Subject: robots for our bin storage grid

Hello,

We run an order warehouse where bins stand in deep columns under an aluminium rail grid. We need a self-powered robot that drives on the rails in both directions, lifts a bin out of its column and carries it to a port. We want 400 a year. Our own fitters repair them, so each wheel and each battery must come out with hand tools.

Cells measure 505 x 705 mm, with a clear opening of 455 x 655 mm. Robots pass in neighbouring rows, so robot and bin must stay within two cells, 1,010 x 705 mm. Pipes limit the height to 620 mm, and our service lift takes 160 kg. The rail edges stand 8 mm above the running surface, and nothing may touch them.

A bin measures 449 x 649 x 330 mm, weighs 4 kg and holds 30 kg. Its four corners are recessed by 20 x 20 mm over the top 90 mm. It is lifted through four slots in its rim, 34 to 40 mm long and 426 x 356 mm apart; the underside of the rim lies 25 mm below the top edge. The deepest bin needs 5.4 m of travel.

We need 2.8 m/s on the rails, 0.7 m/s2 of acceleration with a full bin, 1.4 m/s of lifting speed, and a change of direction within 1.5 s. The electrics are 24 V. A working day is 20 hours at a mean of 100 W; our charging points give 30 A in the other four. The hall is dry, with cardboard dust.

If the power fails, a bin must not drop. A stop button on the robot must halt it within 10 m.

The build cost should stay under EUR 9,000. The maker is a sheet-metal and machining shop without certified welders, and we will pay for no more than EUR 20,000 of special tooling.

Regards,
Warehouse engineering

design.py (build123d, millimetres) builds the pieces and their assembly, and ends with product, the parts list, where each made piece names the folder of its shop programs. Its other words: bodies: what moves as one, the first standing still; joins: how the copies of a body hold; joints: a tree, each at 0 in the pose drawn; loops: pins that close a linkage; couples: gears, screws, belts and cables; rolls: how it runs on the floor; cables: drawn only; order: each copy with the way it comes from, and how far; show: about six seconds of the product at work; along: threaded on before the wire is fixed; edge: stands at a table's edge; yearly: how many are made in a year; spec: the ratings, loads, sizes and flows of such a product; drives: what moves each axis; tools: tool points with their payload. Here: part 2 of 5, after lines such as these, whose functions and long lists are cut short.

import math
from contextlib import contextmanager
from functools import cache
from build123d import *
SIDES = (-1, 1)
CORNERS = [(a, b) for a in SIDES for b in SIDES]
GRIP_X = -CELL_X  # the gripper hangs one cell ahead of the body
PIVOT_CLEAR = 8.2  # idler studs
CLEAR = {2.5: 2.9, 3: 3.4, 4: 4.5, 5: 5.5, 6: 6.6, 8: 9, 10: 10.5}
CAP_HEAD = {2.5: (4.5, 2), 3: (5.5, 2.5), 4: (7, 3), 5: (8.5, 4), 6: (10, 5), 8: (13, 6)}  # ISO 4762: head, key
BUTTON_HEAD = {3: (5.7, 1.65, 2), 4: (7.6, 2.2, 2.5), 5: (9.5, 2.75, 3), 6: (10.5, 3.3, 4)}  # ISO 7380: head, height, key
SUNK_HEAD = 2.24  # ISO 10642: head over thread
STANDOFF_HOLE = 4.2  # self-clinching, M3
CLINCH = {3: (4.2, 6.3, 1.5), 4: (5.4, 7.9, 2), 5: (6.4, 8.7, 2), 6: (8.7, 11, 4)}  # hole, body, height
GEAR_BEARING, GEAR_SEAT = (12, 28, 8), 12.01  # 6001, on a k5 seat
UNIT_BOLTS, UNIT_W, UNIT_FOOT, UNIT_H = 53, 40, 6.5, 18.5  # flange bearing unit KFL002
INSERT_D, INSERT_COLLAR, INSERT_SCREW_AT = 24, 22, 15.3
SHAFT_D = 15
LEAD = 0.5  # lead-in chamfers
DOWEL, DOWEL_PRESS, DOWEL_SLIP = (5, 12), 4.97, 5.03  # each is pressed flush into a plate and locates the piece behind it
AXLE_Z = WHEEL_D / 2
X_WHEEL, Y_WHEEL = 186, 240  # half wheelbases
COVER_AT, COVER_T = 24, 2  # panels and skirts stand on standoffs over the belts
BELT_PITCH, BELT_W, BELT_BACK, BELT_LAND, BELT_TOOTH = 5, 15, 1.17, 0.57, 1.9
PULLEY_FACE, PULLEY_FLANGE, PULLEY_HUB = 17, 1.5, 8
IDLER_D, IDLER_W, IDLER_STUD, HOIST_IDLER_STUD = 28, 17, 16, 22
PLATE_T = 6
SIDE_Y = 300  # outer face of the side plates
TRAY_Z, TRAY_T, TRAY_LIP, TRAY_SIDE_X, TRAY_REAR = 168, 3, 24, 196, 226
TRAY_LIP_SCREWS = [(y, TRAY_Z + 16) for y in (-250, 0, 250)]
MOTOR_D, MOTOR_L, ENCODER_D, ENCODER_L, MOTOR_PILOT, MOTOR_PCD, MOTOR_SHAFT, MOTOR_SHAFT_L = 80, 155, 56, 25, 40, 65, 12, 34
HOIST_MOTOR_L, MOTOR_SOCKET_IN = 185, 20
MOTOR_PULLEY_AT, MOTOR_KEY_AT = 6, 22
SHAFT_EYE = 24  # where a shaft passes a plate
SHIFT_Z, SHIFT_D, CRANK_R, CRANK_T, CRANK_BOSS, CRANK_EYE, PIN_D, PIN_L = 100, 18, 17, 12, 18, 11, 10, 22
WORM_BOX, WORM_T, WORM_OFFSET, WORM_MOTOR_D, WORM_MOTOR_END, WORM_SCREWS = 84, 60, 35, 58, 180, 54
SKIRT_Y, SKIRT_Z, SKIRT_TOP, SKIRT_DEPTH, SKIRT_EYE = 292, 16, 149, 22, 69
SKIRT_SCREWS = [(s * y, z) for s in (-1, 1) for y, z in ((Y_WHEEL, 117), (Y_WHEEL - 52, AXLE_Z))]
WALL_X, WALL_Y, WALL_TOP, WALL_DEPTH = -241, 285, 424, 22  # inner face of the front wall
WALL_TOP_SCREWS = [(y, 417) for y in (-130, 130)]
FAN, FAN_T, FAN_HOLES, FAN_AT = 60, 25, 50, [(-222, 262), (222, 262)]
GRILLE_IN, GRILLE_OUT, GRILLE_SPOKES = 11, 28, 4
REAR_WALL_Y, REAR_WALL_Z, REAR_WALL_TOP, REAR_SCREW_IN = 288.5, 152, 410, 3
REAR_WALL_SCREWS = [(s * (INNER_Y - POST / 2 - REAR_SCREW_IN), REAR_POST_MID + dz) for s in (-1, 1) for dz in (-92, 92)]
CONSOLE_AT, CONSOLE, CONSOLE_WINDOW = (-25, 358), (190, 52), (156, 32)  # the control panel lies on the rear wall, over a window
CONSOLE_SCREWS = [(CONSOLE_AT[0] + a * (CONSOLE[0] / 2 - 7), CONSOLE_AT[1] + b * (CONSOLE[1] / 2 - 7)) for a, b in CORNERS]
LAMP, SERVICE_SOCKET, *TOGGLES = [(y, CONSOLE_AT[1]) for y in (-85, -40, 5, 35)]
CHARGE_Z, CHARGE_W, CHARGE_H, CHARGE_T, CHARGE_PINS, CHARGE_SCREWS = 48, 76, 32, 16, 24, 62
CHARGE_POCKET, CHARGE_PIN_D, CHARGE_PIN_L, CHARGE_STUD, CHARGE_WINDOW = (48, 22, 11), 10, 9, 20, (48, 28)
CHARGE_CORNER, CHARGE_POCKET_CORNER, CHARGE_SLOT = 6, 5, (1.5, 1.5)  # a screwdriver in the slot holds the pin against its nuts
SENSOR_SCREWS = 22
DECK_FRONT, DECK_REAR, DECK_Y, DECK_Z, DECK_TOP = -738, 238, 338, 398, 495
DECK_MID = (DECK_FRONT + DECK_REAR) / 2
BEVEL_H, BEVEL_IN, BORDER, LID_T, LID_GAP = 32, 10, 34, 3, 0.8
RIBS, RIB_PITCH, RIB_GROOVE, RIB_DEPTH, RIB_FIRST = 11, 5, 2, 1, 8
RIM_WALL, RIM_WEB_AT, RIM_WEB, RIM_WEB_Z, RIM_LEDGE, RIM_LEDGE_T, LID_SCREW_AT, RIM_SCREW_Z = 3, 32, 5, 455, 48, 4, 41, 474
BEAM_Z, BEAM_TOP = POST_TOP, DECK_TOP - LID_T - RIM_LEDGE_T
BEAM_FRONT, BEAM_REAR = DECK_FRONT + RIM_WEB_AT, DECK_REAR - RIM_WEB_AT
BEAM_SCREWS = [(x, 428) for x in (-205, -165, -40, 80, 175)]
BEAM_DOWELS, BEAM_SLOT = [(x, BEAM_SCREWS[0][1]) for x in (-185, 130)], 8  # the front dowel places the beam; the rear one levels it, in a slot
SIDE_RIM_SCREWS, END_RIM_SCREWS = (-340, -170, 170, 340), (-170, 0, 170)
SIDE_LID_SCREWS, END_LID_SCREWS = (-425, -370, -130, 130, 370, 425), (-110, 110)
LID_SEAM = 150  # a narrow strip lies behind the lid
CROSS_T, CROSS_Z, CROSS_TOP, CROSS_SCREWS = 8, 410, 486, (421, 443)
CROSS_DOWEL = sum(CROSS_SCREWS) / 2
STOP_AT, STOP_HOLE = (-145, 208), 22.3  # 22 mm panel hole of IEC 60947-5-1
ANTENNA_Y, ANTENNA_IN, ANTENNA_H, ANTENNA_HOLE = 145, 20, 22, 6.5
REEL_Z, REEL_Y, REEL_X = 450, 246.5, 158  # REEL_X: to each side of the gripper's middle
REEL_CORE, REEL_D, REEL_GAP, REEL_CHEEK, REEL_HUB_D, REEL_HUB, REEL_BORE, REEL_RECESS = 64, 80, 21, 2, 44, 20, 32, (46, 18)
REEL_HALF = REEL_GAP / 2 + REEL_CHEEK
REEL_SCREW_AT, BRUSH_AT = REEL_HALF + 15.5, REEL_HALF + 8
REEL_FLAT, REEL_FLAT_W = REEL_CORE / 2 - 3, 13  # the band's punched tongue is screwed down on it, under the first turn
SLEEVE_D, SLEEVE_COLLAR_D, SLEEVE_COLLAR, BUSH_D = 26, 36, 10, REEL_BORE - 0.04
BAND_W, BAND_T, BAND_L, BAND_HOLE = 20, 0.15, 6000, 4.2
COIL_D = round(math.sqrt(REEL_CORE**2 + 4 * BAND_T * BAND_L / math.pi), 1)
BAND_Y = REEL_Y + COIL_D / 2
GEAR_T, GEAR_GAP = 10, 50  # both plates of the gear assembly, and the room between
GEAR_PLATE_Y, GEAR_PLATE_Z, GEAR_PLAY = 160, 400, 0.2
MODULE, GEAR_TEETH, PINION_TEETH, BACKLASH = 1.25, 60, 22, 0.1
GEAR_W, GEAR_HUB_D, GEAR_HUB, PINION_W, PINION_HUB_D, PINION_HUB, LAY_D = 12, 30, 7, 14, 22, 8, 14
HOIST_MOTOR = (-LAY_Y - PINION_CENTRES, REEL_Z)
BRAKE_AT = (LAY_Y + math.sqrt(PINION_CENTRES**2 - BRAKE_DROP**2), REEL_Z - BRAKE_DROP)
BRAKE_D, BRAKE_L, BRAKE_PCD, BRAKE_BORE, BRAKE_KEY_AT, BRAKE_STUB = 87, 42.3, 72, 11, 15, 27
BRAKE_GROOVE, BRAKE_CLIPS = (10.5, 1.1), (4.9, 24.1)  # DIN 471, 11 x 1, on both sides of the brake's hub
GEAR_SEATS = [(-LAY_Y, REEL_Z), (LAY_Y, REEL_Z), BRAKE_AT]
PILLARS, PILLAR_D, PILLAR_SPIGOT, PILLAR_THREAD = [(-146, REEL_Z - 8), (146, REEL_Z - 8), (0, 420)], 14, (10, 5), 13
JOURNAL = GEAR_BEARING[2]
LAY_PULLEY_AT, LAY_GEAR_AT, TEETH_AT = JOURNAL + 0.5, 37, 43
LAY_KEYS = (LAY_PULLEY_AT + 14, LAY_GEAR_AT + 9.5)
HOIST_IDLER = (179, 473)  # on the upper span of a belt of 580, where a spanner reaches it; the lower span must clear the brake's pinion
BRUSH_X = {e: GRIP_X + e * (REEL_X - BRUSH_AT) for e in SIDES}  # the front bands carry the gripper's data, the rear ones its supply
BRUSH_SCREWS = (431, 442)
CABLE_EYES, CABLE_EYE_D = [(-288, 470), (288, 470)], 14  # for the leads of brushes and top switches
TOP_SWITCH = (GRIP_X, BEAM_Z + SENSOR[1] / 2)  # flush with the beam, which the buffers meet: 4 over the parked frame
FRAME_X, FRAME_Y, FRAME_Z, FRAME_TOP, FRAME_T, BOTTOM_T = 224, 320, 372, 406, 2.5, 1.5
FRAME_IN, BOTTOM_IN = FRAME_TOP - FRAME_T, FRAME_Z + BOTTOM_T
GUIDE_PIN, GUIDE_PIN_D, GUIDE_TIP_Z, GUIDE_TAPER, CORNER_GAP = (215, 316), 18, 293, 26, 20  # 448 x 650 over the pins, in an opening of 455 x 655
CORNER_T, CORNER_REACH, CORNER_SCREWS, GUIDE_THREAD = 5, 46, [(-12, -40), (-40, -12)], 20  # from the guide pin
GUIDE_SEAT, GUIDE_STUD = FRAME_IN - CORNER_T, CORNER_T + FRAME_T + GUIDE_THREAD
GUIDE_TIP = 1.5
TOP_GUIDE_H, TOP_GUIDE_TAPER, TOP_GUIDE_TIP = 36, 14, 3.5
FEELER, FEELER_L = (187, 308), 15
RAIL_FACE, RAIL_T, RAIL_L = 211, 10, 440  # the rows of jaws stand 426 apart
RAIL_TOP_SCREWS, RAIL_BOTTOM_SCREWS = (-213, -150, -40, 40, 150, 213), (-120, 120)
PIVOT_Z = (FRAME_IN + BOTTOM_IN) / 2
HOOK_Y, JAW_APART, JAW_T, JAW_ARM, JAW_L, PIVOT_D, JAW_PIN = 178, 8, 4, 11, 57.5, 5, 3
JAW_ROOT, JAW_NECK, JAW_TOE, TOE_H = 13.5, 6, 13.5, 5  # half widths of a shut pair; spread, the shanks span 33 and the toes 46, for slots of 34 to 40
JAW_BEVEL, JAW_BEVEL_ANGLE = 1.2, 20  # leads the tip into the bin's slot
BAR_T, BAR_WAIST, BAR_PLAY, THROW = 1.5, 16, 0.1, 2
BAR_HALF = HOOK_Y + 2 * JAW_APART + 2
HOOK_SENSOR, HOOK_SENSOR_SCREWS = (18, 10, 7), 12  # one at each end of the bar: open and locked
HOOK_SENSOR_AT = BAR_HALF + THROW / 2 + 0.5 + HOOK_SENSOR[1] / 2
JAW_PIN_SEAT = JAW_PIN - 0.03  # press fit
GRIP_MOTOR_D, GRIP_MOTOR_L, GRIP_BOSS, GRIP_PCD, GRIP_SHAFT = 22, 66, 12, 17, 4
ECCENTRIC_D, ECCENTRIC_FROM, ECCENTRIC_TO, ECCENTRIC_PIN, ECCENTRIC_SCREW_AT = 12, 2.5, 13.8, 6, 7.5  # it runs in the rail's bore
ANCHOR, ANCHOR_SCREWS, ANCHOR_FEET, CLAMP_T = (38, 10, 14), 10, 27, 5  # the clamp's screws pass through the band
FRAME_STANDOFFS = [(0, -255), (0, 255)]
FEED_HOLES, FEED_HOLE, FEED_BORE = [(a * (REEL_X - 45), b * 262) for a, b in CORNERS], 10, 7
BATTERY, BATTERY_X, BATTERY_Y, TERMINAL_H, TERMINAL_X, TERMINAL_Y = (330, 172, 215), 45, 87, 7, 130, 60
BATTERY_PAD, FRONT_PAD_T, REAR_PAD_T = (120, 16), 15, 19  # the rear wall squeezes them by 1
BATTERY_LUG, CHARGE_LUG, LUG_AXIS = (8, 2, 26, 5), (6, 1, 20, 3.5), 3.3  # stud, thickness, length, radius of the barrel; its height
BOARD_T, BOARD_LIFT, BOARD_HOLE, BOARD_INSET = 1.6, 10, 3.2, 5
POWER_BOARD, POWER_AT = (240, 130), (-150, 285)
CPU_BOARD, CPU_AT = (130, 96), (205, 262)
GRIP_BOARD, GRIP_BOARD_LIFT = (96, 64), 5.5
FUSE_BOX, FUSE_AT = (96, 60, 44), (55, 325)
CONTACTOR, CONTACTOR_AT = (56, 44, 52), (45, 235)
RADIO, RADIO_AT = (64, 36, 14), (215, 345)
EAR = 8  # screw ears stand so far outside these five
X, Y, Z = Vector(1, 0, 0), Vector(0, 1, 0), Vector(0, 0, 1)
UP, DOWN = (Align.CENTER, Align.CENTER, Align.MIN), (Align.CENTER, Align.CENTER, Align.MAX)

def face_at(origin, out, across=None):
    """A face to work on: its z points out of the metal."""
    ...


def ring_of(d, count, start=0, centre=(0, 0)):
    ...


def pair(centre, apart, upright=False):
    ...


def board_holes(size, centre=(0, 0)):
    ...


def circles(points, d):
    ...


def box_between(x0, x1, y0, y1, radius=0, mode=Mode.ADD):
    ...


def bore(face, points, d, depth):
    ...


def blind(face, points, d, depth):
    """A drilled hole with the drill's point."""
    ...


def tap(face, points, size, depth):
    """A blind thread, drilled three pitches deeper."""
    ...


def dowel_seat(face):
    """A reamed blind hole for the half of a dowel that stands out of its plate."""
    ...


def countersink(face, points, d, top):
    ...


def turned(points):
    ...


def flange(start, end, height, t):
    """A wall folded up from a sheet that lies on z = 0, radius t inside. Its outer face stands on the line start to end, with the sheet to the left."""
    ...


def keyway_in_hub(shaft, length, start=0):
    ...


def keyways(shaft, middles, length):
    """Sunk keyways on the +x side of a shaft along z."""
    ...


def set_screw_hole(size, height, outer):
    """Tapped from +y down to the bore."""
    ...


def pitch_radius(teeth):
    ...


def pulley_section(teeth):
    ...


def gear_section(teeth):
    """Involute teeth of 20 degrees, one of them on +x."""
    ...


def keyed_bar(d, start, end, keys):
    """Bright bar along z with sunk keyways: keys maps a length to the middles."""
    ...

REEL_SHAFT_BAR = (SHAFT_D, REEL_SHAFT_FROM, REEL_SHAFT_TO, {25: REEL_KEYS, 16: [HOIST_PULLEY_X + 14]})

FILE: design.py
def skirt(charging):
    with BuildPart() as sheet:
        with BuildSketch() as outline:
            box_between(-SKIRT_Y, SKIRT_Y, SKIRT_Z, SKIRT_TOP - 2 * COVER_T)
            fillet(outline.vertices().group_by(Axis.Y)[0], 6)
            circles([(s * Y_WHEEL, AXLE_Z) for s in SIDES], SKIRT_EYE)
            circles(SKIRT_SCREWS, CLEAR[4])
            if charging:
                with Locations((0, CHARGE_Z)):
                    RectangleRounded(*CHARGE_WINDOW, 5, mode=Mode.SUBTRACT)
                circles(pair((0, CHARGE_Z), CHARGE_SCREWS), CLINCH[4][0])
        extrude(amount=COVER_T)
        flange((SKIRT_Y, SKIRT_TOP), (-SKIRT_Y, SKIRT_TOP), SKIRT_DEPTH, COVER_T)
    return sheet.part


def make_front_skirt():
    return skirt(charging=False)


def make_rear_skirt():
    return skirt(charging=True)


FAN_SCREWS = [(y + a * FAN_HOLES / 2, z + b * FAN_HOLES / 2) for y, z in FAN_AT for a, b in CORNERS]


def make_front_wall():
    top, middle = CROSS_Z - 2, (GRILLE_IN + GRILLE_OUT) / 2
    with BuildSketch() as grille:
        for outer, inner in ((GRILLE_OUT, middle + 1.5), (middle - 1.5, GRILLE_IN)):
            Circle(outer)
            Circle(inner, mode=Mode.SUBTRACT)
        with PolarLocations(middle, GRILLE_SPOKES, 45):
            Rectangle(GRILLE_OUT, 4, mode=Mode.SUBTRACT)
    with BuildPart() as wall:
        with BuildSketch():
            box_between(-WALL_Y + 2 * COVER_T, WALL_Y - 2 * COVER_T, TRAY_Z, top)
            for y, _ in WALL_TOP_SCREWS:  # lugs behind the rim
                box_between(y - 20, y + 20, top - 20, WALL_TOP, 5)
            with Locations(*FAN_AT):
                add(grille.sketch, mode=Mode.SUBTRACT)
            circles(WALL_TOP_SCREWS + TRAY_LIP_SCREWS + FAN_SCREWS, CLEAR[4])
        extrude(amount=COVER_T)
        flange((WALL_Y, TRAY_Z), (WALL_Y, top), WALL_DEPTH, COVER_T)
        flange((-WALL_Y, top), (-WALL_Y, TRAY_Z), WALL_DEPTH, COVER_T)
    return wall.part


def make_rear_wall():
    with BuildPart() as wall:
        with BuildSketch():
            box_between(-REAR_WALL_Y, REAR_WALL_Y, REAR_WALL_Z, REAR_WALL_TOP, 3)
            circles(REAR_WALL_SCREWS, CLEAR[4])
            circles(CONSOLE_SCREWS, CLINCH[4][0])
            with Locations(CONSOLE_AT):
                RectangleRounded(*CONSOLE_WINDOW, 5, mode=Mode.SUBTRACT)
        extrude(amount=COVER_T)
    return wall.part


def make_control_panel():
    with BuildPart() as panel:
        with BuildSketch():
            with Locations(CONSOLE_AT):
                RectangleRounded(*CONSOLE, 5)
            circles(CONSOLE_SCREWS, CLEAR[4])
            circles(TOGGLES, 6.3)
            circles([LAMP], 8.3)
            circles([SERVICE_SOCKET], 12.3)
        extrude(amount=COVER_T)
    return panel.part


def make_charge_housing():
    long, high, deep = CHARGE_POCKET
    with BuildPart() as housing:
        with BuildSketch():
            RectangleRounded(CHARGE_W, CHARGE_H, CHARGE_CORNER)
            circles(pair((0, 0), CHARGE_SCREWS), CLEAR[4])
            circles(pair((0, 0), CHARGE_PINS), CLEAR[6])
        extrude(amount=CHARGE_T)
        with BuildSketch(Plane.XY.offset(CHARGE_T)):
            RectangleRounded(long, high, CHARGE_POCKET_CORNER)
        extrude(amount=-deep, mode=Mode.SUBTRACT)
    return housing.part


def charge_pin_profile():
    r = CHARGE_PIN_D / 2
    return [(0, -CHARGE_STUD), (2.3, -CHARGE_STUD), (3, 0.7 - CHARGE_STUD), (3, -2), (2.25, -2), (2.25, 0), (r, 0), (r, CHARGE_PIN_L - 2), (r - 2, CHARGE_PIN_L), (0, CHARGE_PIN_L)]


def make_charge_pin():
    with BuildPart() as pin:
        turned(charge_pin_profile())
        with Locations((0, 0, CHARGE_PIN_L)):
            Box(CHARGE_PIN_D, *CHARGE_SLOT, align=DOWN, mode=Mode.SUBTRACT)
    return pin.part


# ---- Deck
CROSS_MIDS = (BEAM_FRONT + CROSS_T / 2, WALL_X + GEAR_T / 2, BEAM_REAR - CROSS_T / 2)
CROSS_END_SCREWS = [(x, z) for x in CROSS_MIDS for z in CROSS_SCREWS]
CROSS_END_DOWELS = [(x, CROSS_DOWEL) for x in CROSS_MIDS]
BEAM_RIM_SCREWS = [(DECK_MID + x, RIM_SCREW_Z) for x in SIDE_RIM_SCREWS]
REEL_AXES = [(s * REEL_Y, REEL_Z) for s in SIDES]


def make_cantilever_beam():
    with BuildPart() as beam:
        with BuildSketch():
            box_between(BEAM_FRONT - 4, BEAM_REAR + 4, BEAM_Z, RIM_WEB_Z - 2, 3)
            box_between(BEAM_FRONT + 0.5, BEAM_REAR - 0.5, BEAM_Z, BEAM_TOP - 0.5, 3)
            with Locations((GRIP_X - 70, REEL_Z - 3), (GRIP_X + 60, REEL_Z - 3)):
                SlotOverall(90, 30, mode=Mode.SUBTRACT)
            circles(BEAM_SCREWS, CLEAR[6])
            circles(CROSS_END_SCREWS + BEAM_RIM_SCREWS, CLEAR[5])
            circles(BEAM_DOWELS + CROSS_END_DOWELS, DOWEL_PRESS)
            circles([(x, z) for x in BRUSH_X.values() for z in BRUSH_SCREWS], CLEAR[4])
            circles(pair(TOP_SWITCH, SENSOR_SCREWS), 3)
        extrude(amount=PLATE_T)
    return beam.part


def cross_plate(t, bearings):
    """What the three plates between the beams share."""
    with BuildSketch() as outline:
        box_between(-SIDE_Y, SIDE_Y, CROSS_Z, CROSS_TOP)
        if bearings:
            circles(REEL_AXES, SHAFT_EYE)
            circles([spot for axis in REEL_AXES for spot in pair(axis, UNIT_BOLTS)], 6)
    extrude(outline.sketch, amount=t)
    for s in SIDES:
        dowel_seat(face_at((s * SIDE_Y, CROSS_DOWEL, t / 2), s * X))
        for z in CROSS_SCREWS:
            tap(face_at((s * SIDE_Y, z, t / 2), s * X), [(0, 0)], 5, 12)


def end_plate(bearings):
    with BuildPart() as plate:
        cross_plate(CROSS_T, bearings)
        with BuildSketch():
            with Locations(*pair((0, REEL_Z - 6), 200)):
                SlotOverall(170, 38)
            with Locations(*[(y, RIM_SCREW_Z) for y in END_RIM_SCREWS]):
                Circle(CLEAR[5] / 2)
        extrude(amount=CROSS_T, mode=Mode.SUBTRACT)
    return plate.part


def make_front_cross_plate():
    return end_plate(bearings=True)


def make_rear_cross_plate():
    return end_plate(bearings=False)


def gear_seats(face, across):
    """Bearing seats and pillar seats, sunk from the side of the gears."""
    seats, pillars = [[(y, across * z) for y, z in spots] for spots in (GEAR_SEATS, PILLARS)]
    bore(face, seats, SHAFT_EYE, GEAR_T)
    bore(face, seats, GEAR_BEARING[1], JOURNAL)
    countersink(face, seats, GEAR_BEARING[1], GEAR_BEARING[1] + 2 * LEAD)
    bore(face, pillars, CLEAR[6], GEAR_T)
    bore(face, pillars, PILLAR_SPIGOT[0], PILLAR_SPIGOT[1] + 0.5)


def make_hoist_cross_plate():
    with BuildPart() as plate:
        cross_plate(GEAR_T, bearings=True)
        top = Plane.XY.offset(GEAR_T)
        gear_seats(top, 1)
        bore(top, WALL_TOP_SCREWS, 4, GEAR_T)
        bore(top, CABLE_EYES, CABLE_EYE_D, GEAR_T)
        bore(top, [(s * HOIST_IDLER[0], HOIST_IDLER[1]) for s in SIDES], PIVOT_CLEAR, GEAR_T)
    return plate.part


HOIST_MOTOR_SCREWS = ring_of(MOTOR_PCD, 4, 45, HOIST_MOTOR)
BRAKE_SCREWS = ring_of(BRAKE_PCD, 3, 30, BRAKE_AT)
MOTOR_SINK = (10, 5.5)


def make_gear_plate():
    inside = face_at((0, 0, 0), -Z)
    with BuildPart() as plate:
        with BuildSketch():
            box_between(-GEAR_PLATE_Y, GEAR_PLATE_Y, GEAR_PLATE_Z, CROSS_TOP, 10)
            circles([HOIST_MOTOR], MOTOR_PILOT + 0.05)
            circles(HOIST_MOTOR_SCREWS, CLEAR[5])
            circles(BRAKE_SCREWS, 4)
        extrude(amount=GEAR_T)
        gear_seats(inside, -1)
        bore(inside, [(y, -z) for y, z in HOIST_MOTOR_SCREWS], *MOTOR_SINK)
    return plate.part


RIM_H = DECK_TOP - DECK_Z


def rim_section():
    """(inward, up) from the lower outer edge."""
    face, under, web_z = RIM_H - BEVEL_H, RIM_H - LID_T, RIM_WEB_Z - DECK_Z
    ribs = [spot for k in range(RIBS) for z in [RIB_FIRST + k * RIB_PITCH]
            for spot in ((0, z - RIB_GROOVE / 2), (RIB_DEPTH, z - RIB_GROOVE / 4), (RIB_DEPTH, z + RIB_GROOVE / 4), (0, z + RIB_GROOVE / 2))]
    return [(0, 1), *ribs, (0, face), (BEVEL_IN, RIM_H), (BORDER, RIM_H), (BORDER, under), (RIM_LEDGE, under), (RIM_LEDGE, under - RIM_LEDGE_T), (RIM_WEB_AT, under - RIM_LEDGE_T),
            (RIM_WEB_AT, web_z), (RIM_WEB_AT - RIM_WEB, web_z), (RIM_WEB_AT - RIM_WEB, under), (BEVEL_IN + RIM_WALL - 0.8, under), (RIM_WALL, face - 0.5), (RIM_WALL, 4),
            (RIM_WALL + 1, 3), (RIM_WALL + 1, 0), (1, 0)][::-1]


def deck_rim(half, web_screws, lid_screws, antenna=False):
    with BuildPart() as rim:
        with BuildSketch(Plane.YZ):
            Polygon(*rim_section(), align=None)
        extrude(amount=half, both=True)
        for s in SIDES:
            split(bisect_by=Plane((s * half, 0, 0), z_dir=(s, 1, 0)), keep=Keep.BOTTOM)
        bore(Plane.XZ.offset(RIM_WEB - RIM_WEB_AT), [(x, RIM_SCREW_Z - DECK_Z) for x in web_screws], 5, RIM_WEB)
        bore(Plane.XY.offset(RIM_H - LID_T), [(x, LID_SCREW_AT) for x in lid_screws], 3, RIM_LEDGE_T)
        if antenna:
            bore(Plane.XY.offset(RIM_H), [(ANTENNA_Y, ANTENNA_IN)], ANTENNA_HOLE, LID_T)
    return rim.part


DECK_HALF = (DECK_REAR - DECK_FRONT) / 2


def make_side_rim():
    return deck_rim(DECK_HALF, SIDE_RIM_SCREWS, SIDE_LID_SCREWS)


def make_front_rim():
    return deck_rim(DECK_Y, END_RIM_SCREWS, END_LID_SCREWS)


def make_rear_rim():
    return deck_rim(DECK_Y, END_RIM_SCREWS, END_LID_SCREWS, antenna=True)


LID_SCREWS = [(DECK_MID + x, s * (DECK_Y - LID_SCREW_AT)) for x in SIDE_LID_SCREWS[:1] + SIDE_LID_SCREWS[2:] for s in SIDES]
LID_SCREWS += [(DECK_MID + s * (DECK_HALF - LID_SCREW_AT), y) for y in END_LID_SCREWS for s in SIDES]


def lid_sheet(front, rear):
    half, screws = DECK_Y - BORDER - LID_GAP, [spot for spot in LID_SCREWS if front < spot[0] < rear]
    with BuildPart() as lid:
        with BuildSketch():
            box_between(front + LID_GAP, rear - LID_GAP, -half, half, 2)
            circles([STOP_AT], STOP_HOLE)
            circles(screws, CLEAR[3])
        extrude(amount=LID_T)
        countersink(Plane.XY.offset(LID_T), screws, CLEAR[3], SUNK_HEAD * 3)  # flush screws
    return lid.part


def make_lid():
    return lid_sheet(DECK_FRONT + BORDER, LID_SEAM)


def make_lid_strip():
    return lid_sheet(LID_SEAM, DECK_REAR - BORDER)


# ---- Hoist
def pillar_profile():
    r, long = PILLAR_SPIGOT[0] / 2 - 0.01, PILLAR_SPIGOT[1]
    end = [(0, -long), (r - LEAD, -long), (r, LEAD - long), (r, 0), (PILLAR_D / 2, 0)]
    return end + [(x, GEAR_GAP - z) for x, z in end[::-1]]


def make_pillar():
    with BuildPart() as pillar:
        turned(pillar_profile())
        tap(face_at((0, 0, -PILLAR_SPIGOT[1]), -Z), [(0, 0)], 6, PILLAR_THREAD)
        tap(Plane.XY.offset(GEAR_GAP + PILLAR_SPIGOT[1]), [(0, 0)], 6, PILLAR_THREAD)
    return pillar.part


LAY_SHOULDER = JOURNAL + GEAR_GAP - GEAR_PLAY


def lay_shaft_profile():
    r, end = GEAR_SEAT / 2, LAY_SHOULDER + JOURNAL
    return [(0, 0), (r - LEAD, 0), (r, LEAD), (r, JOURNAL), (LAY_D / 2, JOURNAL), (LAY_D / 2, LAY_SHOULDER), (r, LAY_SHOULDER), (r, end - LEAD), (r - LEAD, end), (0, end)]


def make_lay_shaft():
    with BuildPart() as shaft:
        turned(lay_shaft_profile())
        keyways(LAY_D, LAY_KEYS, 16)
    return shaft.part


def make_hoist_gear():
    with BuildPart() as gear:
        Cylinder(GEAR_HUB_D / 2, GEAR_HUB, align=UP)
        with BuildSketch(Plane.XY.offset(GEAR_HUB)):
            add(gear_section(GEAR_TEETH))
        extrude(amount=GEAR_W)
        Hole(LAY_D / 2)
        countersink(face_at((0, 0, 0), -Z), [(0, 0)], LAY_D, LAY_D + 2 * LEAD)
        keyway_in_hub(LAY_D, GEAR_HUB + GEAR_W)
        set_screw_hole(4, GEAR_HUB / 2, GEAR_HUB_D / 2)
    return gear.part


def make_motor_pinion():
    with BuildPart() as pinion:
        with BuildSketch():
            add(gear_section(PINION_TEETH))
        extrude(amount=PINION_W)
        Cylinder(PINION_HUB_D / 2, PINION_W + PINION_HUB, align=UP)
        Hole(MOTOR_SHAFT / 2)
        keyway_in_hub(MOTOR_SHAFT, PINION_W + PINION_HUB)
        set_screw_hole(4, PINION_W + PINION_HUB / 2, PINION_HUB_D / 2)
    return pinion.part


BRAKE_FACE = JOURNAL + GEAR_GAP + GEAR_T


def brake_pinion_profile(teeth_r, stock=0):
    r, body, stub, end = GEAR_SEAT / 2 + stock, 8, BRAKE_BORE / 2, BRAKE_FACE + BRAKE_STUB
    seat_end, lead = LAY_SHOULDER + JOURNAL + 1, LEAD + stock
    return [(0, 0), (r - lead, 0), (r, lead), (r, JOURNAL), (body, JOURNAL), (body, TEETH_AT), (teeth_r, TEETH_AT), (teeth_r, TEETH_AT + PINION_W), (body, TEETH_AT + PINION_W),
            (body, LAY_SHOULDER), (r, LAY_SHOULDER), (r, seat_end - lead), (stub, seat_end), (stub, end - LEAD), (stub - LEAD, end), (0, end)]


def make_brake_pinion():
    with BuildPart() as pinion:
        turned(brake_pinion_profile(MODULE * PINION_TEETH / 2 - 2))
        with BuildSketch(Plane.XY.offset(TEETH_AT)):
            add(gear_section(PINION_TEETH))
        extrude(amount=PINION_W)
        keyways(BRAKE_BORE, [BRAKE_FACE + BRAKE_KEY_AT], 16)
        with BuildSketch(Plane.XZ):
            for z in BRAKE_CLIPS:
                box_between(BRAKE_GROOVE[0] / 2, BRAKE_BORE, BRAKE_FACE + z, BRAKE_FACE + z + BRAKE_GROOVE[1])
        revolve(axis=Axis.Z, mode=Mode.SUBTRACT)
    return pinion.part


def make_reel_shaft():
    return keyed_bar(*REEL_SHAFT_BAR)


REEL_FLOOR, REEL_END = REEL_RECESS[1] - REEL_HALF, REEL_HALF + REEL_HUB


def reel_profile():
    cheek, core, gap, hub, seat = REEL_D / 2, REEL_CORE / 2, REEL_GAP / 2, REEL_HUB_D / 2, REEL_BORE / 2
    return [(REEL_RECESS[0] / 2, -REEL_HALF), (cheek, -REEL_HALF), (cheek, -gap), (core, -gap), (core, gap), (cheek, gap), (cheek, REEL_HALF), (hub, REEL_HALF),
            (hub, REEL_END - LEAD), (hub - LEAD, REEL_END), (seat, REEL_END), (seat, REEL_FLOOR), (REEL_RECESS[0] / 2, REEL_FLOOR)]


def make_reel():
    flat = face_at((0, REEL_FLAT, 0), Y)
    with BuildPart() as reel:
        turned(reel_profile())
        set_screw_hole(5, REEL_SCREW_AT, REEL_HUB_D / 2)
        with Locations(flat):
            Box(REEL_CORE, REEL_FLAT_W, REEL_CORE / 2, align=UP, mode=Mode.SUBTRACT)
        bore(flat, [(0, 0)], 4, REEL_FLAT)
    return reel.part


def sleeve_profile():
    seat, inside, end = SLEEVE_D / 2 - 0.04, SHAFT_D / 2, REEL_END + SLEEVE_COLLAR
    return [(inside + LEAD, REEL_FLOOR), (seat - LEAD, REEL_FLOOR), (seat, REEL_FLOOR + LEAD), (seat, REEL_END), (SLEEVE_COLLAR_D / 2, REEL_END), (SLEEVE_COLLAR_D / 2, end),
            (inside + LEAD, end), (inside, end - LEAD), (inside, REEL_FLOOR + LEAD)]


def make_reel_sleeve():  # insulates the reel, whose band is a lead to the gripper
    with BuildPart() as sleeve:
        turned(sleeve_profile())
        keyway_in_hub(SHAFT_D, REEL_END + SLEEVE_COLLAR)
        set_screw_hole(4, REEL_END + SLEEVE_COLLAR / 2, SLEEVE_COLLAR_D / 2)
    return sleeve.part


def bush_profile():
    return [(SLEEVE_D / 2, REEL_FLOOR), (BUSH_D / 2 - LEAD, REEL_FLOOR), (BUSH_D / 2, REEL_FLOOR + LEAD), (BUSH_D / 2, REEL_END), (SLEEVE_D / 2, REEL_END)]


def make_reel_bush():  # bonded on the sleeve: the reel's set screw bites into steel
    with BuildPart() as bush:
        turned(bush_profile())
    return bush.part


# ---- Gripper
RAIL_MID = RAIL_FACE - RAIL_T / 2
GUIDE_PINS = [(a * GUIDE_PIN[0], b * GUIDE_PIN[1]) for a, b in CORNERS]
FEELERS = [(a * FEELER[0], b * FEELER[1]) for a, b in CORNERS]
FRAME_RAIL_SCREWS = [(s * RAIL_MID, y) for s in SIDES for y in RAIL_TOP_SCREWS]
FRAME_CORNER_SCREWS = [(a * (GUIDE_PIN[0] + x), b * (GUIDE_PIN[1] + y)) for a, b in CORNERS for x, y in CORNER_SCREWS]
BOTTOM_SCREWS = [(s * RAIL_MID, y) for s in SIDES for y in RAIL_BOTTOM_SCREWS] + FRAME_STANDOFFS
ANCHOR_FOOT_SCREWS = [spot for a, b in CORNERS for spot in pair((a * REEL_X, b * (BAND_Y + ANCHOR[1] / 2)), ANCHOR_FEET)]


def make_gripper_frame():
    """Upside down: the top face lies on z = 0."""
    bend, (pin_x, pin_y), ear = 2 * FRAME_T, GUIDE_PIN, GUIDE_PIN_D / 2
    long, short = pin_y - CORNER_GAP, pin_x - CORNER_GAP
    with BuildPart() as frame:
        with BuildSketch():
            Rectangle(2 * (FRAME_X - bend), 2 * (FRAME_Y - bend))
            for a, b in CORNERS:
                box_between(a * (short + 3), a * (pin_x + ear), b * (long + 3), b * (pin_y + ear), ear - 1)
            circles(GUIDE_PINS, CLEAR[10])
            circles(FRAME_RAIL_SCREWS + ANCHOR_FOOT_SCREWS + FRAME_STANDOFFS + FRAME_CORNER_SCREWS, CLEAR[4])
            circles(board_holes(GRIP_BOARD), STANDOFF_HOLE)
            circles(FEED_HOLES, FEED_HOLE)
        extrude(amount=FRAME_T)
        for s in SIDES:
            flange((s * FRAME_X, -s * long), (s * FRAME_X, s * long), FRAME_TOP - FRAME_Z, FRAME_T)
            flange((s * short, s * FRAME_Y), (-s * short, s * FRAME_Y), FRAME_TOP - FRAME_Z, FRAME_T)
    return frame.part


def make_corner_plate():  # takes a knock on the guide pin into the frame
    ear, near = GUIDE_PIN_D / 2, 3 - CORNER_GAP
    x, y = (edge - 2 * FRAME_T - pin - 0.5 for edge, pin in zip((FRAME_X, FRAME_Y), GUIDE_PIN))
    with BuildPart() as plate:
        with BuildSketch():
            Polygon((x, y), (-CORNER_REACH, y), (-CORNER_REACH, near), (near, -CORNER_REACH), (x, -CORNER_REACH), align=None)
            box_between(near, ear, near, ear, ear - 1)
            circles([(0, 0)], CLEAR[10])
            circles(CORNER_SCREWS, 4)
        extrude(amount=CORNER_T)
    return plate.part


def make_gripper_cover():
    x, y = FRAME_X - FRAME_T - 0.5, FRAME_Y - FRAME_T - 0.5
    with BuildPart() as cover:
        with BuildSketch():
            Rectangle(2 * x, 2 * y)
            for a, b in CORNERS:
                box_between(a * (GUIDE_PIN[0] - 11), a * 2 * x, b * (GUIDE_PIN[1] - 11), b * 2 * y, 6, Mode.SUBTRACT)
                box_between(a * (RAIL_FACE - 0.5), a * 2 * x, b * (HOOK_Y - JAW_ROOT - 5), b * (HOOK_Y + JAW_ROOT + 5), 2, Mode.SUBTRACT)
            circles(BOTTOM_SCREWS, CLEAR[4])
            circles(FEELERS, 8.3)
        extrude(amount=BOTTOM_T)
    return cover.part


def ogive(r, tip, start, end):
    """The outline of a guide's nose, from its flank at height start to its tip at height end."""
    TangentArc((r, start), (tip, end), tangent=(0, math.copysign(1, end - start)))


def ogive_radius(fall, length):
    return (fall**2 + length**2) / (2 * fall)


STUD_RELIEF = (7.6, FRAME_T)


def make_guide_pin():
    r, tip, relief = GUIDE_PIN_D / 2, GUIDE_TIP_Z - GUIDE_SEAT, STUD_RELIEF[0] / 2
    with BuildPart() as pin:
        with BuildSketch(Plane.XZ):
            with BuildLine():
                ogive(r, GUIDE_TIP, tip + GUIDE_TAPER, tip)
                Polyline((GUIDE_TIP, tip), (0, tip), (0, GUIDE_STUD), (4, GUIDE_STUD), (5, GUIDE_STUD - 1), (5, STUD_RELIEF[1]), (relief, STUD_RELIEF[1]), (relief, 0), (r, 0), (r, tip + GUIDE_TAPER))
            make_face()
        revolve(axis=Axis.Z)
    return pin.part


def make_top_guide():  # the guide pin's nut, which leads the rising frame between beam and rim
    r = GUIDE_PIN_D / 2
    with BuildPart() as guide:
        with BuildSketch(Plane.XZ):
            with BuildLine():
                ogive(r, TOP_GUIDE_TIP, TOP_GUIDE_H - TOP_GUIDE_TAPER, TOP_GUIDE_H)
                Polyline((TOP_GUIDE_TIP, TOP_GUIDE_H), (0, TOP_GUIDE_H), (0, 0), (r, 0), (r, TOP_GUIDE_H - TOP_GUIDE_TAPER))
            make_face()
        revolve(axis=Axis.Z)
        tap(face_at((0, 0, 0), -Z), [(0, 0)], 10, GUIDE_THREAD + 2.5)
    return guide.part


JAWS = [(h * HOOK_Y + s * JAW_APART, s) for h in SIDES for s in SIDES]  # the pivot along the rail, and the way its toe points
RAIL_H = FRAME_IN - BOTTOM_IN


def make_hook_rail():
    with BuildPart() as rail:
        Box(RAIL_L, RAIL_H, RAIL_T, align=DOWN)
        bore(Plane.XY, [(0, 0)], GRIP_BOSS + 0.1, RAIL_T)
        bore(Plane.XY, ring_of(GRIP_PCD, 4, 45), CLEAR[2.5], RAIL_T)
        bore(Plane.XY, [(x, 0) for x, _ in JAWS], 4, RAIL_T)
        bore(Plane.XY, [(a * HOOK_SENSOR_AT, b * HOOK_SENSOR_SCREWS / 2) for a, b in CORNERS], 2.5, RAIL_T)
        for s, screws in ((1, RAIL_TOP_SCREWS), (-1, RAIL_BOTTOM_SCREWS)):
            tap(face_at((0, s * RAIL_H / 2, -RAIL_T / 2), s * Y), [(x, 0) for x in screws], 4, 9)
    return rail.part


JAW_LOBE = 3.6


def make_jaw(bevelled=True):
    inner, root, neck, toe = 0.5 - JAW_APART, JAW_ROOT - JAW_APART, JAW_NECK - JAW_APART, JAW_TOE - JAW_APART
    with BuildPart() as jaw:
        with BuildSketch():
            Polygon((inner, 2), (inner, 1 - JAW_L), (inner + 1, -JAW_L), (toe - 2, -JAW_L), (toe, 2 - JAW_L), (toe, TOE_H - JAW_L), (neck, TOE_H - JAW_L),
                    (root, FRAME_Z - PIVOT_Z), (root, -2), (JAW_LOBE, JAW_ARM), (-JAW_LOBE, JAW_ARM), align=None)
            with Locations((0, JAW_ARM)):
                Circle(JAW_LOBE)
            circles([(0, 0)], PIVOT_D + 0.1)
            circles(pair((0, 0), 2 * JAW_ARM, upright=True), JAW_PIN_SEAT)  # the pin goes above or below the pivot
        extrude(amount=JAW_T)
        if bevelled:
            with BuildSketch(Plane.YZ):
                for face, inward in ((0, JAW_BEVEL), (JAW_T, -JAW_BEVEL)):
                    Polygon((-JAW_L, face), (-JAW_L, face + inward), (JAW_BEVEL / math.tan(math.radians(JAW_BEVEL_ANGLE)) - JAW_L, face), align=None)
            extrude(amount=JAW_ROOT, both=True, mode=Mode.SUBTRACT)
    return jaw.part


# The bar's upright slots, as middles, run and width: the eccentric's, and the four of the jaw pins
DRIVE_SLOTS = [([(0, 0)], 2 * THROW + 1, ECCENTRIC_PIN + BAR_PLAY), ([(x, -s * (JAW_ARM - 0.2)) for x, s in JAWS], 1.2, JAW_PIN + BAR_PLAY)]
PIVOT_SLOTS = [(x - THROW / 2, 0) for x, _ in JAWS]

def make_hook_bar():
    high = JAW_ARM + 3.6
    with BuildPart() as bar:
        with BuildSketch():
            Rectangle(2 * HOOK_Y, BAR_WAIST)
            RectangleRounded(24, 22, 2)
            with Locations(*pair((-THROW / 2, 0), 2 * HOOK_Y)):
                RectangleRounded(2 * (BAR_HALF - HOOK_Y), 2 * high, 3)
            with Locations(*PIVOT_SLOTS):
                SlotCenterToCenter(THROW + 1, PIVOT_D + 0.4, mode=Mode.SUBTRACT)
            for middles, run, width in DRIVE_SLOTS:
                with Locations(*middles):
                    SlotCenterToCenter(run, width, rotation=90, mode=Mode.SUBTRACT)
        extrude(amount=BAR_T)
    return bar.part


ECCENTRIC_BORE, ECCENTRIC_END = 9.7, ECCENTRIC_TO + 2.5


def make_eccentric():
    with BuildPart() as eccentric:
        with Locations((0, 0, ECCENTRIC_FROM)):
            Cylinder(ECCENTRIC_D / 2, ECCENTRIC_TO - ECCENTRIC_FROM, align=UP)
        with Locations((0, THROW, ECCENTRIC_TO)):
            Cylinder(ECCENTRIC_PIN / 2, ECCENTRIC_END - ECCENTRIC_TO, align=UP)
        blind(face_at((0, 0, ECCENTRIC_FROM), -Z), [(0, 0)], GRIP_SHAFT - 0.2, ECCENTRIC_BORE + 0.5)
        bore(face_at((0, 0, ECCENTRIC_FROM), -Z), [(0, 0)], GRIP_SHAFT, ECCENTRIC_BORE)
        set_screw_hole(3, ECCENTRIC_SCREW_AT, ECCENTRIC_D / 2)
    return eccentric.part


def make_band_anchor():  # an insulator with through bolts only; the band is clamped against y = 0
    long, deep, high = ANCHOR
    with BuildPart() as anchor:
        Box(long, deep, high, align=(Align.CENTER, Align.MIN, Align.MIN))
        bore(Plane.XZ, pair((0, high / 2), ANCHOR_SCREWS), CLEAR[4], deep)
        bore(Plane.XY.offset(high), pair((0, deep / 2), ANCHOR_FEET), CLEAR[4], high)
    return anchor.part


def make_band_clamp():
    with BuildPart() as clamp:
        with BuildSketch():
            RectangleRounded(ANCHOR[0], ANCHOR[2] - 3, 2)
            circles(pair((0, 0), ANCHOR_SCREWS), 4)
        extrude(amount=CLAMP_T)
    return clamp.part


# ---- Boards
def bare_board(size):
    with BuildPart() as board:
        with BuildSketch():
            Rectangle(*size)
            circles(board_holes(size), BOARD_HOLE)
        extrude(amount=BOARD_T)
    return board.part


def make_power_board():
    return bare_board(POWER_BOARD)


def make_cpu_board():
    return bare_board(CPU_BOARD)


def make_gripper_board():
    return bare_board(GRIP_BOARD)


# ---- Standard parts
def hexagon(flats, start, length, mode=Mode.ADD):
    with BuildSketch(Plane.XY.offset(start)) as section:
        RegularPolygon(flats / 2, 6, major_radius=False)
    extrude(section.sketch, amount=length, mode=mode)


def shank(d, length):
    return [(0, -length), (0.4 * d, -length), (d / 2, 0.1 * d - length)]


def make_cap_screw(d, length):
    head, key = CAP_HEAD[d]
    with BuildPart() as screw:
        turned([*shank(d, length), (d / 2, 0), (head / 2, 0), (head / 2, 0.9 * d), (head / 2 - 0.1 * d, d), (0, d)])
        hexagon(key, d, -0.55 * d, Mode.SUBTRACT)
    return screw.part


def make_button_screw(d, length):
    head, high, key = BUTTON_HEAD[d]
    with BuildPart() as screw:
        with BuildSketch(Plane.XZ):
            with BuildLine():
                Polyline((0.62 * key, high), (0, high), *shank(d, length), (d / 2, 0), (head / 2, 0), (head / 2, 0.15 * high))
                RadiusArc((head / 2, 0.15 * high), (0.62 * key, high), -0.6 * head)
            make_face()
        revolve(axis=Axis.Z)
        hexagon(key, high, -0.6 * high, Mode.SUBTRACT)
    return screw.part


def make_sunk_screw(d, length):
    head = SUNK_HEAD * d
    with BuildPart() as screw:
        turned([*shank(d, length), (d / 2, (d - head) / 2), (head / 2, 0), (0, 0)])
        hexagon(BUTTON_HEAD[d][2], 0, -0.44 * d, Mode.SUBTRACT)
    return screw.part


def make_set_screw(d, length):
    with BuildPart() as screw:
        turned([*shank(d, length), (d / 2, 0), (0, 0)])
        hexagon(d / 2, 0, -0.39 * length, Mode.SUBTRACT)
    return screw.part


def make_cup_point_screw(d, length):
    with BuildPart() as screw:
        turned([(0, 0.15 * d - length), (d / 4, -length), (d / 2, d / 4 - length), (d / 2, 0), (0, 0)])
        hexagon(d / 2, 0, -0.39 * length, Mode.SUBTRACT)
    return screw.part


def make_shoulder_screw(d, long, thread, thread_l, head, high, key):
    r = d / 2 - 0.015
    with BuildPart() as screw:
        turned([*shank(thread, thread_l), (thread / 2, 0), (r, 0), (r, long), (head / 2, long), (head / 2, long + high - 0.4), (head / 2 - 0.4, long + high), (0, long + high)])
        hexagon(key, long + high, -high / 2, Mode.SUBTRACT)
    return screw.part


def make_ring(bore_d, outer, high):
    with BuildPart() as ring:
        Cylinder(outer / 2, high, align=UP)
        Hole(bore_d / 2)
    return ring.part


def make_dowel(d, length):
    with BuildPart() as dowel:
        Cylinder(d / 2, length, align=UP)
        chamfer(dowel.edges().filter_by(GeomType.CIRCLE), 0.06 * d)
    return dowel.part


def make_rod(d, length):
    with BuildPart() as rod:
        turned([*shank(d, length), (d / 2, 0), (0, 0)])
    return rod.part


def make_nut(d, flats, high, with_ring=0):
    with BuildPart() as nut:
        hexagon(flats, 0, high)
        if with_ring:
            turned([(0, high), (0.47 * flats, high), (0.4 * flats, with_ring), (0, with_ring)])
        Hole(d / 2)
    return nut.part


def make_clinch_nut(d):
    hole, body, high = CLINCH[d]
    with BuildPart() as nut:
        turned([(d / 2, -0.9), (hole / 2, -0.9), (hole / 2, 0), (body / 2, 0), (body / 2, high), (d / 2, high)])
    return nut.part


def make_standoff(length, stud):
    """M4, 7 across flats: a stud below and a thread above, or a thread in both ends."""
    with BuildPart() as standoff:
        hexagon(7, 0, length)
        bore(Plane.XY.offset(length), [(0, 0)], 4, 10)
        if stud:
            Cylinder(2, stud, align=DOWN)
        else:
            bore(face_at((0, 0, 0), -Z), [(0, 0)], 4, 10)
    return standoff.part


def make_key(width, length, round_ends=True):
    """Along z, its underside on x = 0."""
    with BuildPart() as key:
        with BuildSketch(Plane.YZ):
            SlotOverall(length, width, rotation=90) if round_ends else Rectangle(width, length)
        extrude(amount=width)
    return key.part


def make_circlip(groove):
    r = groove[0] / 2
    with BuildPart() as clip:
        with BuildSketch():
            with Locations((0, 0.4)):
                Circle(r + 1.85)
            with Locations(*pair((0, -r - 1.2), 6.6)):
                Circle(2.2)
                Circle(0.85, mode=Mode.SUBTRACT)
            Circle(r, mode=Mode.SUBTRACT)
            box_between(-1.4, 1.4, -12, 0, mode=Mode.SUBTRACT)
        extrude(amount=1)
    return clip.part


def race(size):
    return size[0] + 0.32 * (size[1] - size[0])


def make_inner_ring(size):
    return make_ring(size[0], race(size), size[2])


def make_outer_ring(size):
    """With the balls and the two seals."""
    inside, seal, outside, wide = race(size) / 2 + 0.05, (size[1] - 0.3 * (size[1] - size[0])) / 2, size[1] / 2, size[2]
    with BuildPart() as ring:
        turned([(inside, 0.3), (seal, 0.3), (seal, 0), (outside, 0), (outside, wide), (seal, wide), (seal, wide - 0.3), (inside, wide - 0.3)])
    return ring.part


def make_flanged_bush(size):
    inside, outside, long, rim, thick = size
    outside += 0.04  # sold oversize, for an H7 seat
    with BuildPart() as bush:
        turned([(inside / 2 + 0.025, thick - long), (outside / 2 - 0.4, thick - long), (outside / 2, thick - long + 0.4), (outside / 2, 0), (rim / 2, 0), (rim / 2, thick), (inside / 2 + 0.025, thick)])
    return bush.part


def make_grommet(hole, inside, t):
    lip = 1.5
    with BuildPart() as grommet:
        turned([(inside / 2, -2), (hole / 2 + lip, -2), (hole / 2 + lip, 0), (hole / 2, 0), (hole / 2, t), (hole / 2 + lip, t), (hole / 2 + lip, t + 2), (inside / 2, t + 2)])
    return grommet.part


def make_buffer():
    with BuildPart() as buffer:
        Cone(4.2, 5, 3, align=DOWN)
    return buffer.part


# ---- Bought drive parts
def make_unit_housing():
    with BuildPart() as housing:
        with BuildSketch():
            SlotCenterToCenter(UNIT_BOLTS, 14)
            Polygon((-UNIT_BOLTS / 2 - 2, -6), (0, -UNIT_W / 2), (UNIT_BOLTS / 2 + 2, -6), (UNIT_BOLTS / 2 + 2, 6), (0, UNIT_W / 2), (-UNIT_BOLTS / 2 - 2, 6), align=None)
            circles(pair((0, 0), UNIT_BOLTS), 7)
        extrude(amount=UNIT_FOOT)
        Cylinder(UNIT_W / 2 - 1, 12, align=UP)
        Hole(INSERT_D / 2 + 0.05)
    return housing.part


def make_unit_insert():
    with BuildPart() as insert:
        turned([(SHAFT_D / 2, 1), (INSERT_D / 2, 1), (INSERT_D / 2, 12), (INSERT_COLLAR / 2, 12), (INSERT_COLLAR / 2, UNIT_H), (SHAFT_D / 2, UNIT_H)])
        set_screw_hole(4, INSERT_SCREW_AT, INSERT_COLLAR / 2)
    return insert.part


def pulley_screw(teeth, shaft, hub):
    """Height and outer radius of a pulley's set screw hole: in the hub, or in a groove if it has none."""
    return (hub / 2, min(shaft / 2 + 10, pitch_radius(teeth) - 2.4)) if hub else (PULLEY_FLANGE + PULLEY_FACE / 2, pitch_radius(teeth))


def make_pulley(teeth, shaft, hub, flanged=True):
    long, (screw_at, hub_r) = hub + PULLEY_FACE + 2 * PULLEY_FLANGE, pulley_screw(teeth, shaft, hub)
    with BuildPart() as pulley:
        with BuildSketch(Plane.XY.offset(hub)):
            add(pulley_section(teeth))
        extrude(amount=long - hub)
        if flanged:
            with Locations((0, 0, hub), (0, 0, long - PULLEY_FLANGE)):
                Cylinder(pitch_radius(teeth) + 2, PULLEY_FLANGE, align=UP)
        if hub:
            Cylinder(hub_r, hub, align=UP)
        Hole(shaft / 2)
        keyway_in_hub(shaft, long)
        set_screw_hole(4, screw_at, hub_r)
    return pulley.part


def make_belt(belt):
    tooth = [(-1.4, 0), (-0.7, BELT_TOOTH), (0.7, BELT_TOOTH), (1.4, 0)]
    inside = [belt.point(belt.first + k * belt.step + u, -BELT_LAND - deep) for k in range(belt.teeth) for u, deep in tooth]
    with BuildPart() as band:
        with BuildLine() as back:
            for start, arc, run in zip(belt.starts, belt.arcs, belt.runs):
                ThreePointArc(*[belt.point(start + arc * k / 2, BELT_BACK) for k in range(3)])
                Line(belt.point(start + arc, BELT_BACK), belt.point(start + arc + run, BELT_BACK))
        extrude(Face(back.wire(), [Wire.make_polygon(inside)]), amount=BELT_W / 2, dir=Z, both=True)
    return band.part


def make_idler_stud(belt_at, long):
    start, end = belt_at - IDLER_W / 2, belt_at + IDLER_W / 2
    with BuildPart() as stud:
        turned([*shank(8, long), (4, 0), (6, 0), (6, end + 0.2), (8, end + 0.2), (8, end + 1.7), (0, end + 1.7)])
        hexagon(17, 0, start - 0.2)
        hexagon(5, end + 1.7, -4, Mode.SUBTRACT)
    return stud.part


def make_idler_roller(belt_at):
    with BuildPart() as roller:
        with Locations((0, 0, belt_at)):
            Cylinder(IDLER_D / 2, IDLER_W)
        Hole(6.05)
    return roller.part


MOTOR_SOCKET = MOTOR_D / 2 + 12


def make_motor(long):
    """Brushed permanent-magnet servo motor: its face lies on z = 0, its socket points to -x."""
    r, e = MOTOR_D / 2, ENCODER_D / 2
    with BuildPart() as motor:
        turned([(MOTOR_SHAFT / 2 + 0.05, 2), (MOTOR_PILOT / 2 - LEAD, 2), (MOTOR_PILOT / 2, 2 - LEAD), (MOTOR_PILOT / 2, 0), (r, 0), (r, -14), (r - 1, -14), (r - 1, 38 - long),
                (r, 38 - long), (r, 3 - long), (r - 3, -long), (e, -long), (e, 2 - long - ENCODER_L), (e - 2, -long - ENCODER_L), (0, -long - ENCODER_L),
                (0, -20.2), (MOTOR_SHAFT / 2 + 0.05, -20.2)])
        bore(Plane.XY, ring_of(MOTOR_PCD, 4, 45), 5, 10)
        with Locations(Plane.YZ.offset(-r)), Locations((0, MOTOR_SOCKET_IN - long)):
            Box(22, 22, 2 * (MOTOR_SOCKET - r))
        with Locations(Plane.YZ.offset(-e)), Locations((0, -long - ENCODER_L / 2)):
            Cylinder(6, 16)  # the encoder's socket
        with Locations(Plane.YZ.offset(r)), Locations((0, MOTOR_SOCKET_IN - long)):
            Cylinder(8, 6)  # brush cap
    return motor.part


def make_motor_shaft():
    with BuildPart() as shaft:
        turned([(0, -20), (MOTOR_SHAFT / 2, -20), (MOTOR_SHAFT / 2, MOTOR_SHAFT_L - LEAD), (MOTOR_SHAFT / 2 - LEAD, MOTOR_SHAFT_L), (0, MOTOR_SHAFT_L)])
        keyways(MOTOR_SHAFT, [MOTOR_KEY_AT], 20)
    return shaft.part


WORM_OUTPUT_D = 30


def make_worm_motor():
    with BuildPart() as case:
        with BuildSketch():
            RectangleRounded(WORM_BOX, WORM_BOX, 10)
        extrude(amount=WORM_T)
        for d, start, end in ((46, WORM_BOX / 2, -WORM_BOX / 2), (WORM_MOTOR_D, -WORM_BOX / 2, 20 - WORM_MOTOR_END), (44, 20 - WORM_MOTOR_END, -WORM_MOTOR_END)):
            with Locations(Plane.YZ.offset(end)), Locations((WORM_OFFSET, WORM_T / 2)):
                Cylinder(d / 2, start - end, align=UP)
        Hole(WORM_OUTPUT_D / 2 + 0.05)
        bore(face_at((0, 0, 0), -Z), [(a * WORM_SCREWS / 2, b * WORM_SCREWS / 2) for a, b in CORNERS], 6, 12)
    return case.part


def make_worm_output():
    with BuildPart() as output:
        with Locations((0, 0, WORM_T / 2)):
            Cylinder(WORM_OUTPUT_D / 2, WORM_T - 2)
        Hole(SHIFT_D / 2)
        keyway_in_hub(SHIFT_D, WORM_T)
    return output.part


BRAKE_FLANGE, BRAKE_DISC, BRAKE_HUB = 6, 6, (24, 18)


def make_brake():
    """Flange, armature and coil body."""
    room = BRAKE_PCD / 2 - 4.5
    with BuildPart() as brake:
        Cylinder(BRAKE_D / 2, BRAKE_L, align=UP)
        chamfer(brake.edges().group_by(Axis.Z)[-1], 1)
        with Locations((0, 0, BRAKE_FLANGE)):
            Cylinder(room, BRAKE_DISC + 0.1, align=UP, mode=Mode.SUBTRACT)
        Hole(BRAKE_HUB[0] / 2 + 0.5)
        bore(Plane.XY.offset(BRAKE_L), ring_of(BRAKE_PCD, 3, 30), 4.3, BRAKE_L)
    return brake.part


def make_brake_disc():
    with BuildPart() as disc:
        with Locations((0, 0, BRAKE_FLANGE + 0.05)):
            Cylinder(BRAKE_PCD / 2 - 5, BRAKE_DISC, align=UP)
            Cylinder(BRAKE_HUB[0] / 2, BRAKE_HUB[1], align=UP)
        Hole(BRAKE_BORE / 2)
        keyway_in_hub(BRAKE_BORE, BRAKE_L)
    return disc.part


COIL_LAYERS, COIL_GAP = 5, 0.2


def make_band_coil():
    step = (COIL_D - REEL_CORE) / 2 / COIL_LAYERS
    t, core = step - COIL_GAP, REEL_CORE / 2
    spiral = lambda start: [(0, (-1) ** k * (start + step * (k // 2))) for k in range(2 * COIL_LAYERS + 1)]
    with BuildPart() as coil:
        with BuildSketch():
            with BuildLine():
                for ends in (inner := spiral(core), outer := spiral(core + t)):
                    for k, (a, b) in enumerate(zip(ends, ends[1:])):
                        TangentArc(a, b, tangent=(-((-1) ** k), 0))
                Line(inner[0], outer[0])
                Line(inner[-1], outer[-1])
            make_face()
        extrude(amount=BAND_W / 2, both=True)
        with BuildSketch(face_at((0, REEL_FLAT, 0), Y)):  # the punched tongue, on the reel's flat
            box_between(-math.sqrt((core + t / 2) ** 2 - REEL_FLAT**2), 8, 0.5 - REEL_FLAT_W / 2, REEL_FLAT_W / 2 - 0.5)
            circles([(0, 0)], BAND_HOLE)
        extrude(amount=BAND_T)
    return coil.part


def make_band_end():
    with BuildPart() as end:
        with BuildSketch():
            box_between(-BAND_W / 2, BAND_W / 2, 1.5 - ANCHOR[2] / 2, ANCHOR[2] / 2)
            circles(pair((0, 0), ANCHOR_SCREWS), BAND_HOLE)
        extrude(amount=BAND_T)
    return end.part


def make_grip_motor():
    r = GRIP_MOTOR_D / 2
    with BuildPart() as motor:
        turned([(GRIP_SHAFT / 2 + 0.05, 2), (GRIP_BOSS / 2, 2), (GRIP_BOSS / 2, 0), (r, 0), (r, -22), (r - 0.3, -22), (r - 0.3, -54), (r - 1, -54), (r - 1, -GRIP_MOTOR_L),
                (0, -GRIP_MOTOR_L), (0, -8.2), (GRIP_SHAFT / 2 + 0.05, -8.2)])
        bore(Plane.XY, ring_of(GRIP_PCD, 4, 45), 2.5, 5)
    return motor.part


def make_grip_motor_shaft():
    with BuildPart() as shaft:
        with Locations((0, 0, -8)):
            Cylinder(GRIP_SHAFT / 2, 20, align=UP)
        with Locations((0, GRIP_SHAFT / 2, 4)):
            Box(GRIP_SHAFT, 1, 8, align=UP, mode=Mode.SUBTRACT)
    return shaft.part


# ---- Bought electrics
def make_battery():
    with BuildPart() as battery:
        with BuildSketch():
            RectangleRounded(*BATTERY[:2], 6)
        extrude(amount=BATTERY[2])
        chamfer(battery.edges().group_by(Axis.Z)[-1], 2)
        with Locations(*[(s * TERMINAL_X, TERMINAL_Y, BATTERY[2]) for s in SIDES]):
            Cylinder(9, TERMINAL_H, align=UP)
        bore(Plane.XY.offset(BATTERY[2] + TERMINAL_H), pair((0, TERMINAL_Y), 2 * TERMINAL_X), 8, 14)
    return battery.part


def make_battery_pad(t):
    with BuildPart() as pad:
        Box(*BATTERY_PAD, t, align=UP)
    return pad.part


def lug_mouth(size):
    """Where the lead leaves a lug."""
    return Location((size[2], 0, LUG_AXIS))


def make_lug(size):
    d, t, long, r = size
    with BuildPart() as lug:
        with BuildSketch():
            Circle(d)
            box_between(0, 1.75 * d, -0.8 * r, 0.8 * r)
            circles([(0, 0)], d + 0.4)
        extrude(amount=t)
        with Locations(Plane.YZ.offset(1.5 * d)), Locations((0, lug_mouth(size).position.Z)):
            Cylinder(r, long - 1.5 * d, align=UP)
    return lug.part


def make_terminal_boot():
    with BuildPart() as boot:
        turned([(8.9, 0), (11, 0), (11, 18), (9, 20), (0, 20), (0, 18), (8.9, 18)])
        Box(12, 10.5, 16.5, align=(Align.MIN, Align.CENTER, Align.MIN), mode=Mode.SUBTRACT)
    return boot.part


def make_cable_clip():
    with BuildPart() as clip:
        Box(20, 16, 2, align=UP)
        with BuildSketch(Plane.YZ):
            box_between(-7.5, 7.5, 0, 18, 2)
            box_between(-6, 6, 2, 16.5, 1, Mode.SUBTRACT)
        extrude(amount=3, both=True)
    return clip.part


def eared_box(size):
    with BuildSketch() as foot:
        RectangleRounded(size[0] + 2 * EAR + 12, 18, 4)
        circles(pair((0, 0), size[0] + 2 * EAR), CLEAR[4])
    extrude(foot.sketch, amount=3)
    with BuildSketch() as case:
        RectangleRounded(*size[:2], 3)
    extrude(case.sketch, amount=size[2])


FUSE_PLUGS, FUSE_POLES = (-33, -3), 12  # along the robot's y, on the side away from the hoist brake


def make_fuse_box():
    with BuildPart() as box:
        eared_box(FUSE_BOX)
        with Locations(*[(-y, FUSE_BOX[1] / 2, FUSE_BOX[2] / 2) for y in FUSE_PLUGS]):  # a keyed plug of two poles for each battery
            Box(2 * FUSE_POLES, 20, 18)
    return box.part


def make_tray_box(size):
    with BuildPart() as box:
        eared_box(size)
    return box.part


def make_contactor():
    with BuildPart() as contactor:
        eared_box(CONTACTOR)
        with Locations(*[(s * 14, 0, CONTACTOR[2]) for s in SIDES]):
            Cylinder(5, 6, align=UP)
    return contactor.part


def make_radio():
    with BuildPart() as radio:
        eared_box(RADIO)
        with Locations(Plane.XZ.offset(-RADIO[1] / 2)), Locations((0, RADIO[2] / 2)):
            Cylinder(3.2, 14)
    return radio.part


def make_sensor(size, screws, d):
    long, high, deep = size
    with BuildPart() as sensor:
        with BuildSketch():
            RectangleRounded(long, high, 2)
            circles(pair((0, 0), screws), CLEAR[d])
        extrude(amount=deep)
        bore(face_at((0, -high / 2, deep / 2), -Y), [(0, 0)], min(9, deep - 2), 0.5)  # the sensing face
    return sensor.part


BRUSH, HOLDER = (5, 8), (12, 34, 28)
BRUSH_REACH = SIDE_Y - REEL_Y - REEL_HUB_D / 2


def make_brush_holder():
    with BuildPart() as holder:
        with BuildSketch():
            box_between(-HOLDER[0] / 2, HOLDER[0] / 2, 9 - HOLDER[1], 9, 2)
        extrude(amount=HOLDER[2])
        with Locations((0, 0, HOLDER[2])):
            Box(*BRUSH, 12, align=DOWN, mode=Mode.SUBTRACT)
        bore(face_at((0, 0, 0), -Z), [(0, REEL_Z - z) for z in BRUSH_SCREWS], 4, 9)
    return holder.part


def make_brush():
    with BuildPart() as brush:
        with Locations((0, 0, HOLDER[2] - 12)):
            Box(*BRUSH, BRUSH_REACH - HOLDER[2] + 12, align=UP)
    return brush.part


def make_fan():
    with BuildPart() as fan:
        with BuildSketch():
            RectangleRounded(FAN, FAN, 4)
            Circle(FAN / 2 - 1.5, mode=Mode.SUBTRACT)
            circles([(a * FAN_HOLES / 2, b * FAN_HOLES / 2) for a, b in CORNERS], 4.3)
        extrude(amount=FAN_T)
        with Locations((0, 0, 3)):
            Cylinder(14, FAN_T - 3, align=UP)
        with Locations((0, 0, FAN_T - 1.5)), PolarLocations(21, 3):
            Box(17, 3, 3)
        with Locations((0, 0, 11)), PolarLocations(20, 7):
            Box(14, 14, 1, rotation=(40, 0, 0))
    return fan.part


STOP_BASE_D, STOP_BASE_H, STOP_HEAD_D, STOP_H, STOP_DEEP = 46, 22, 38, 43, 47
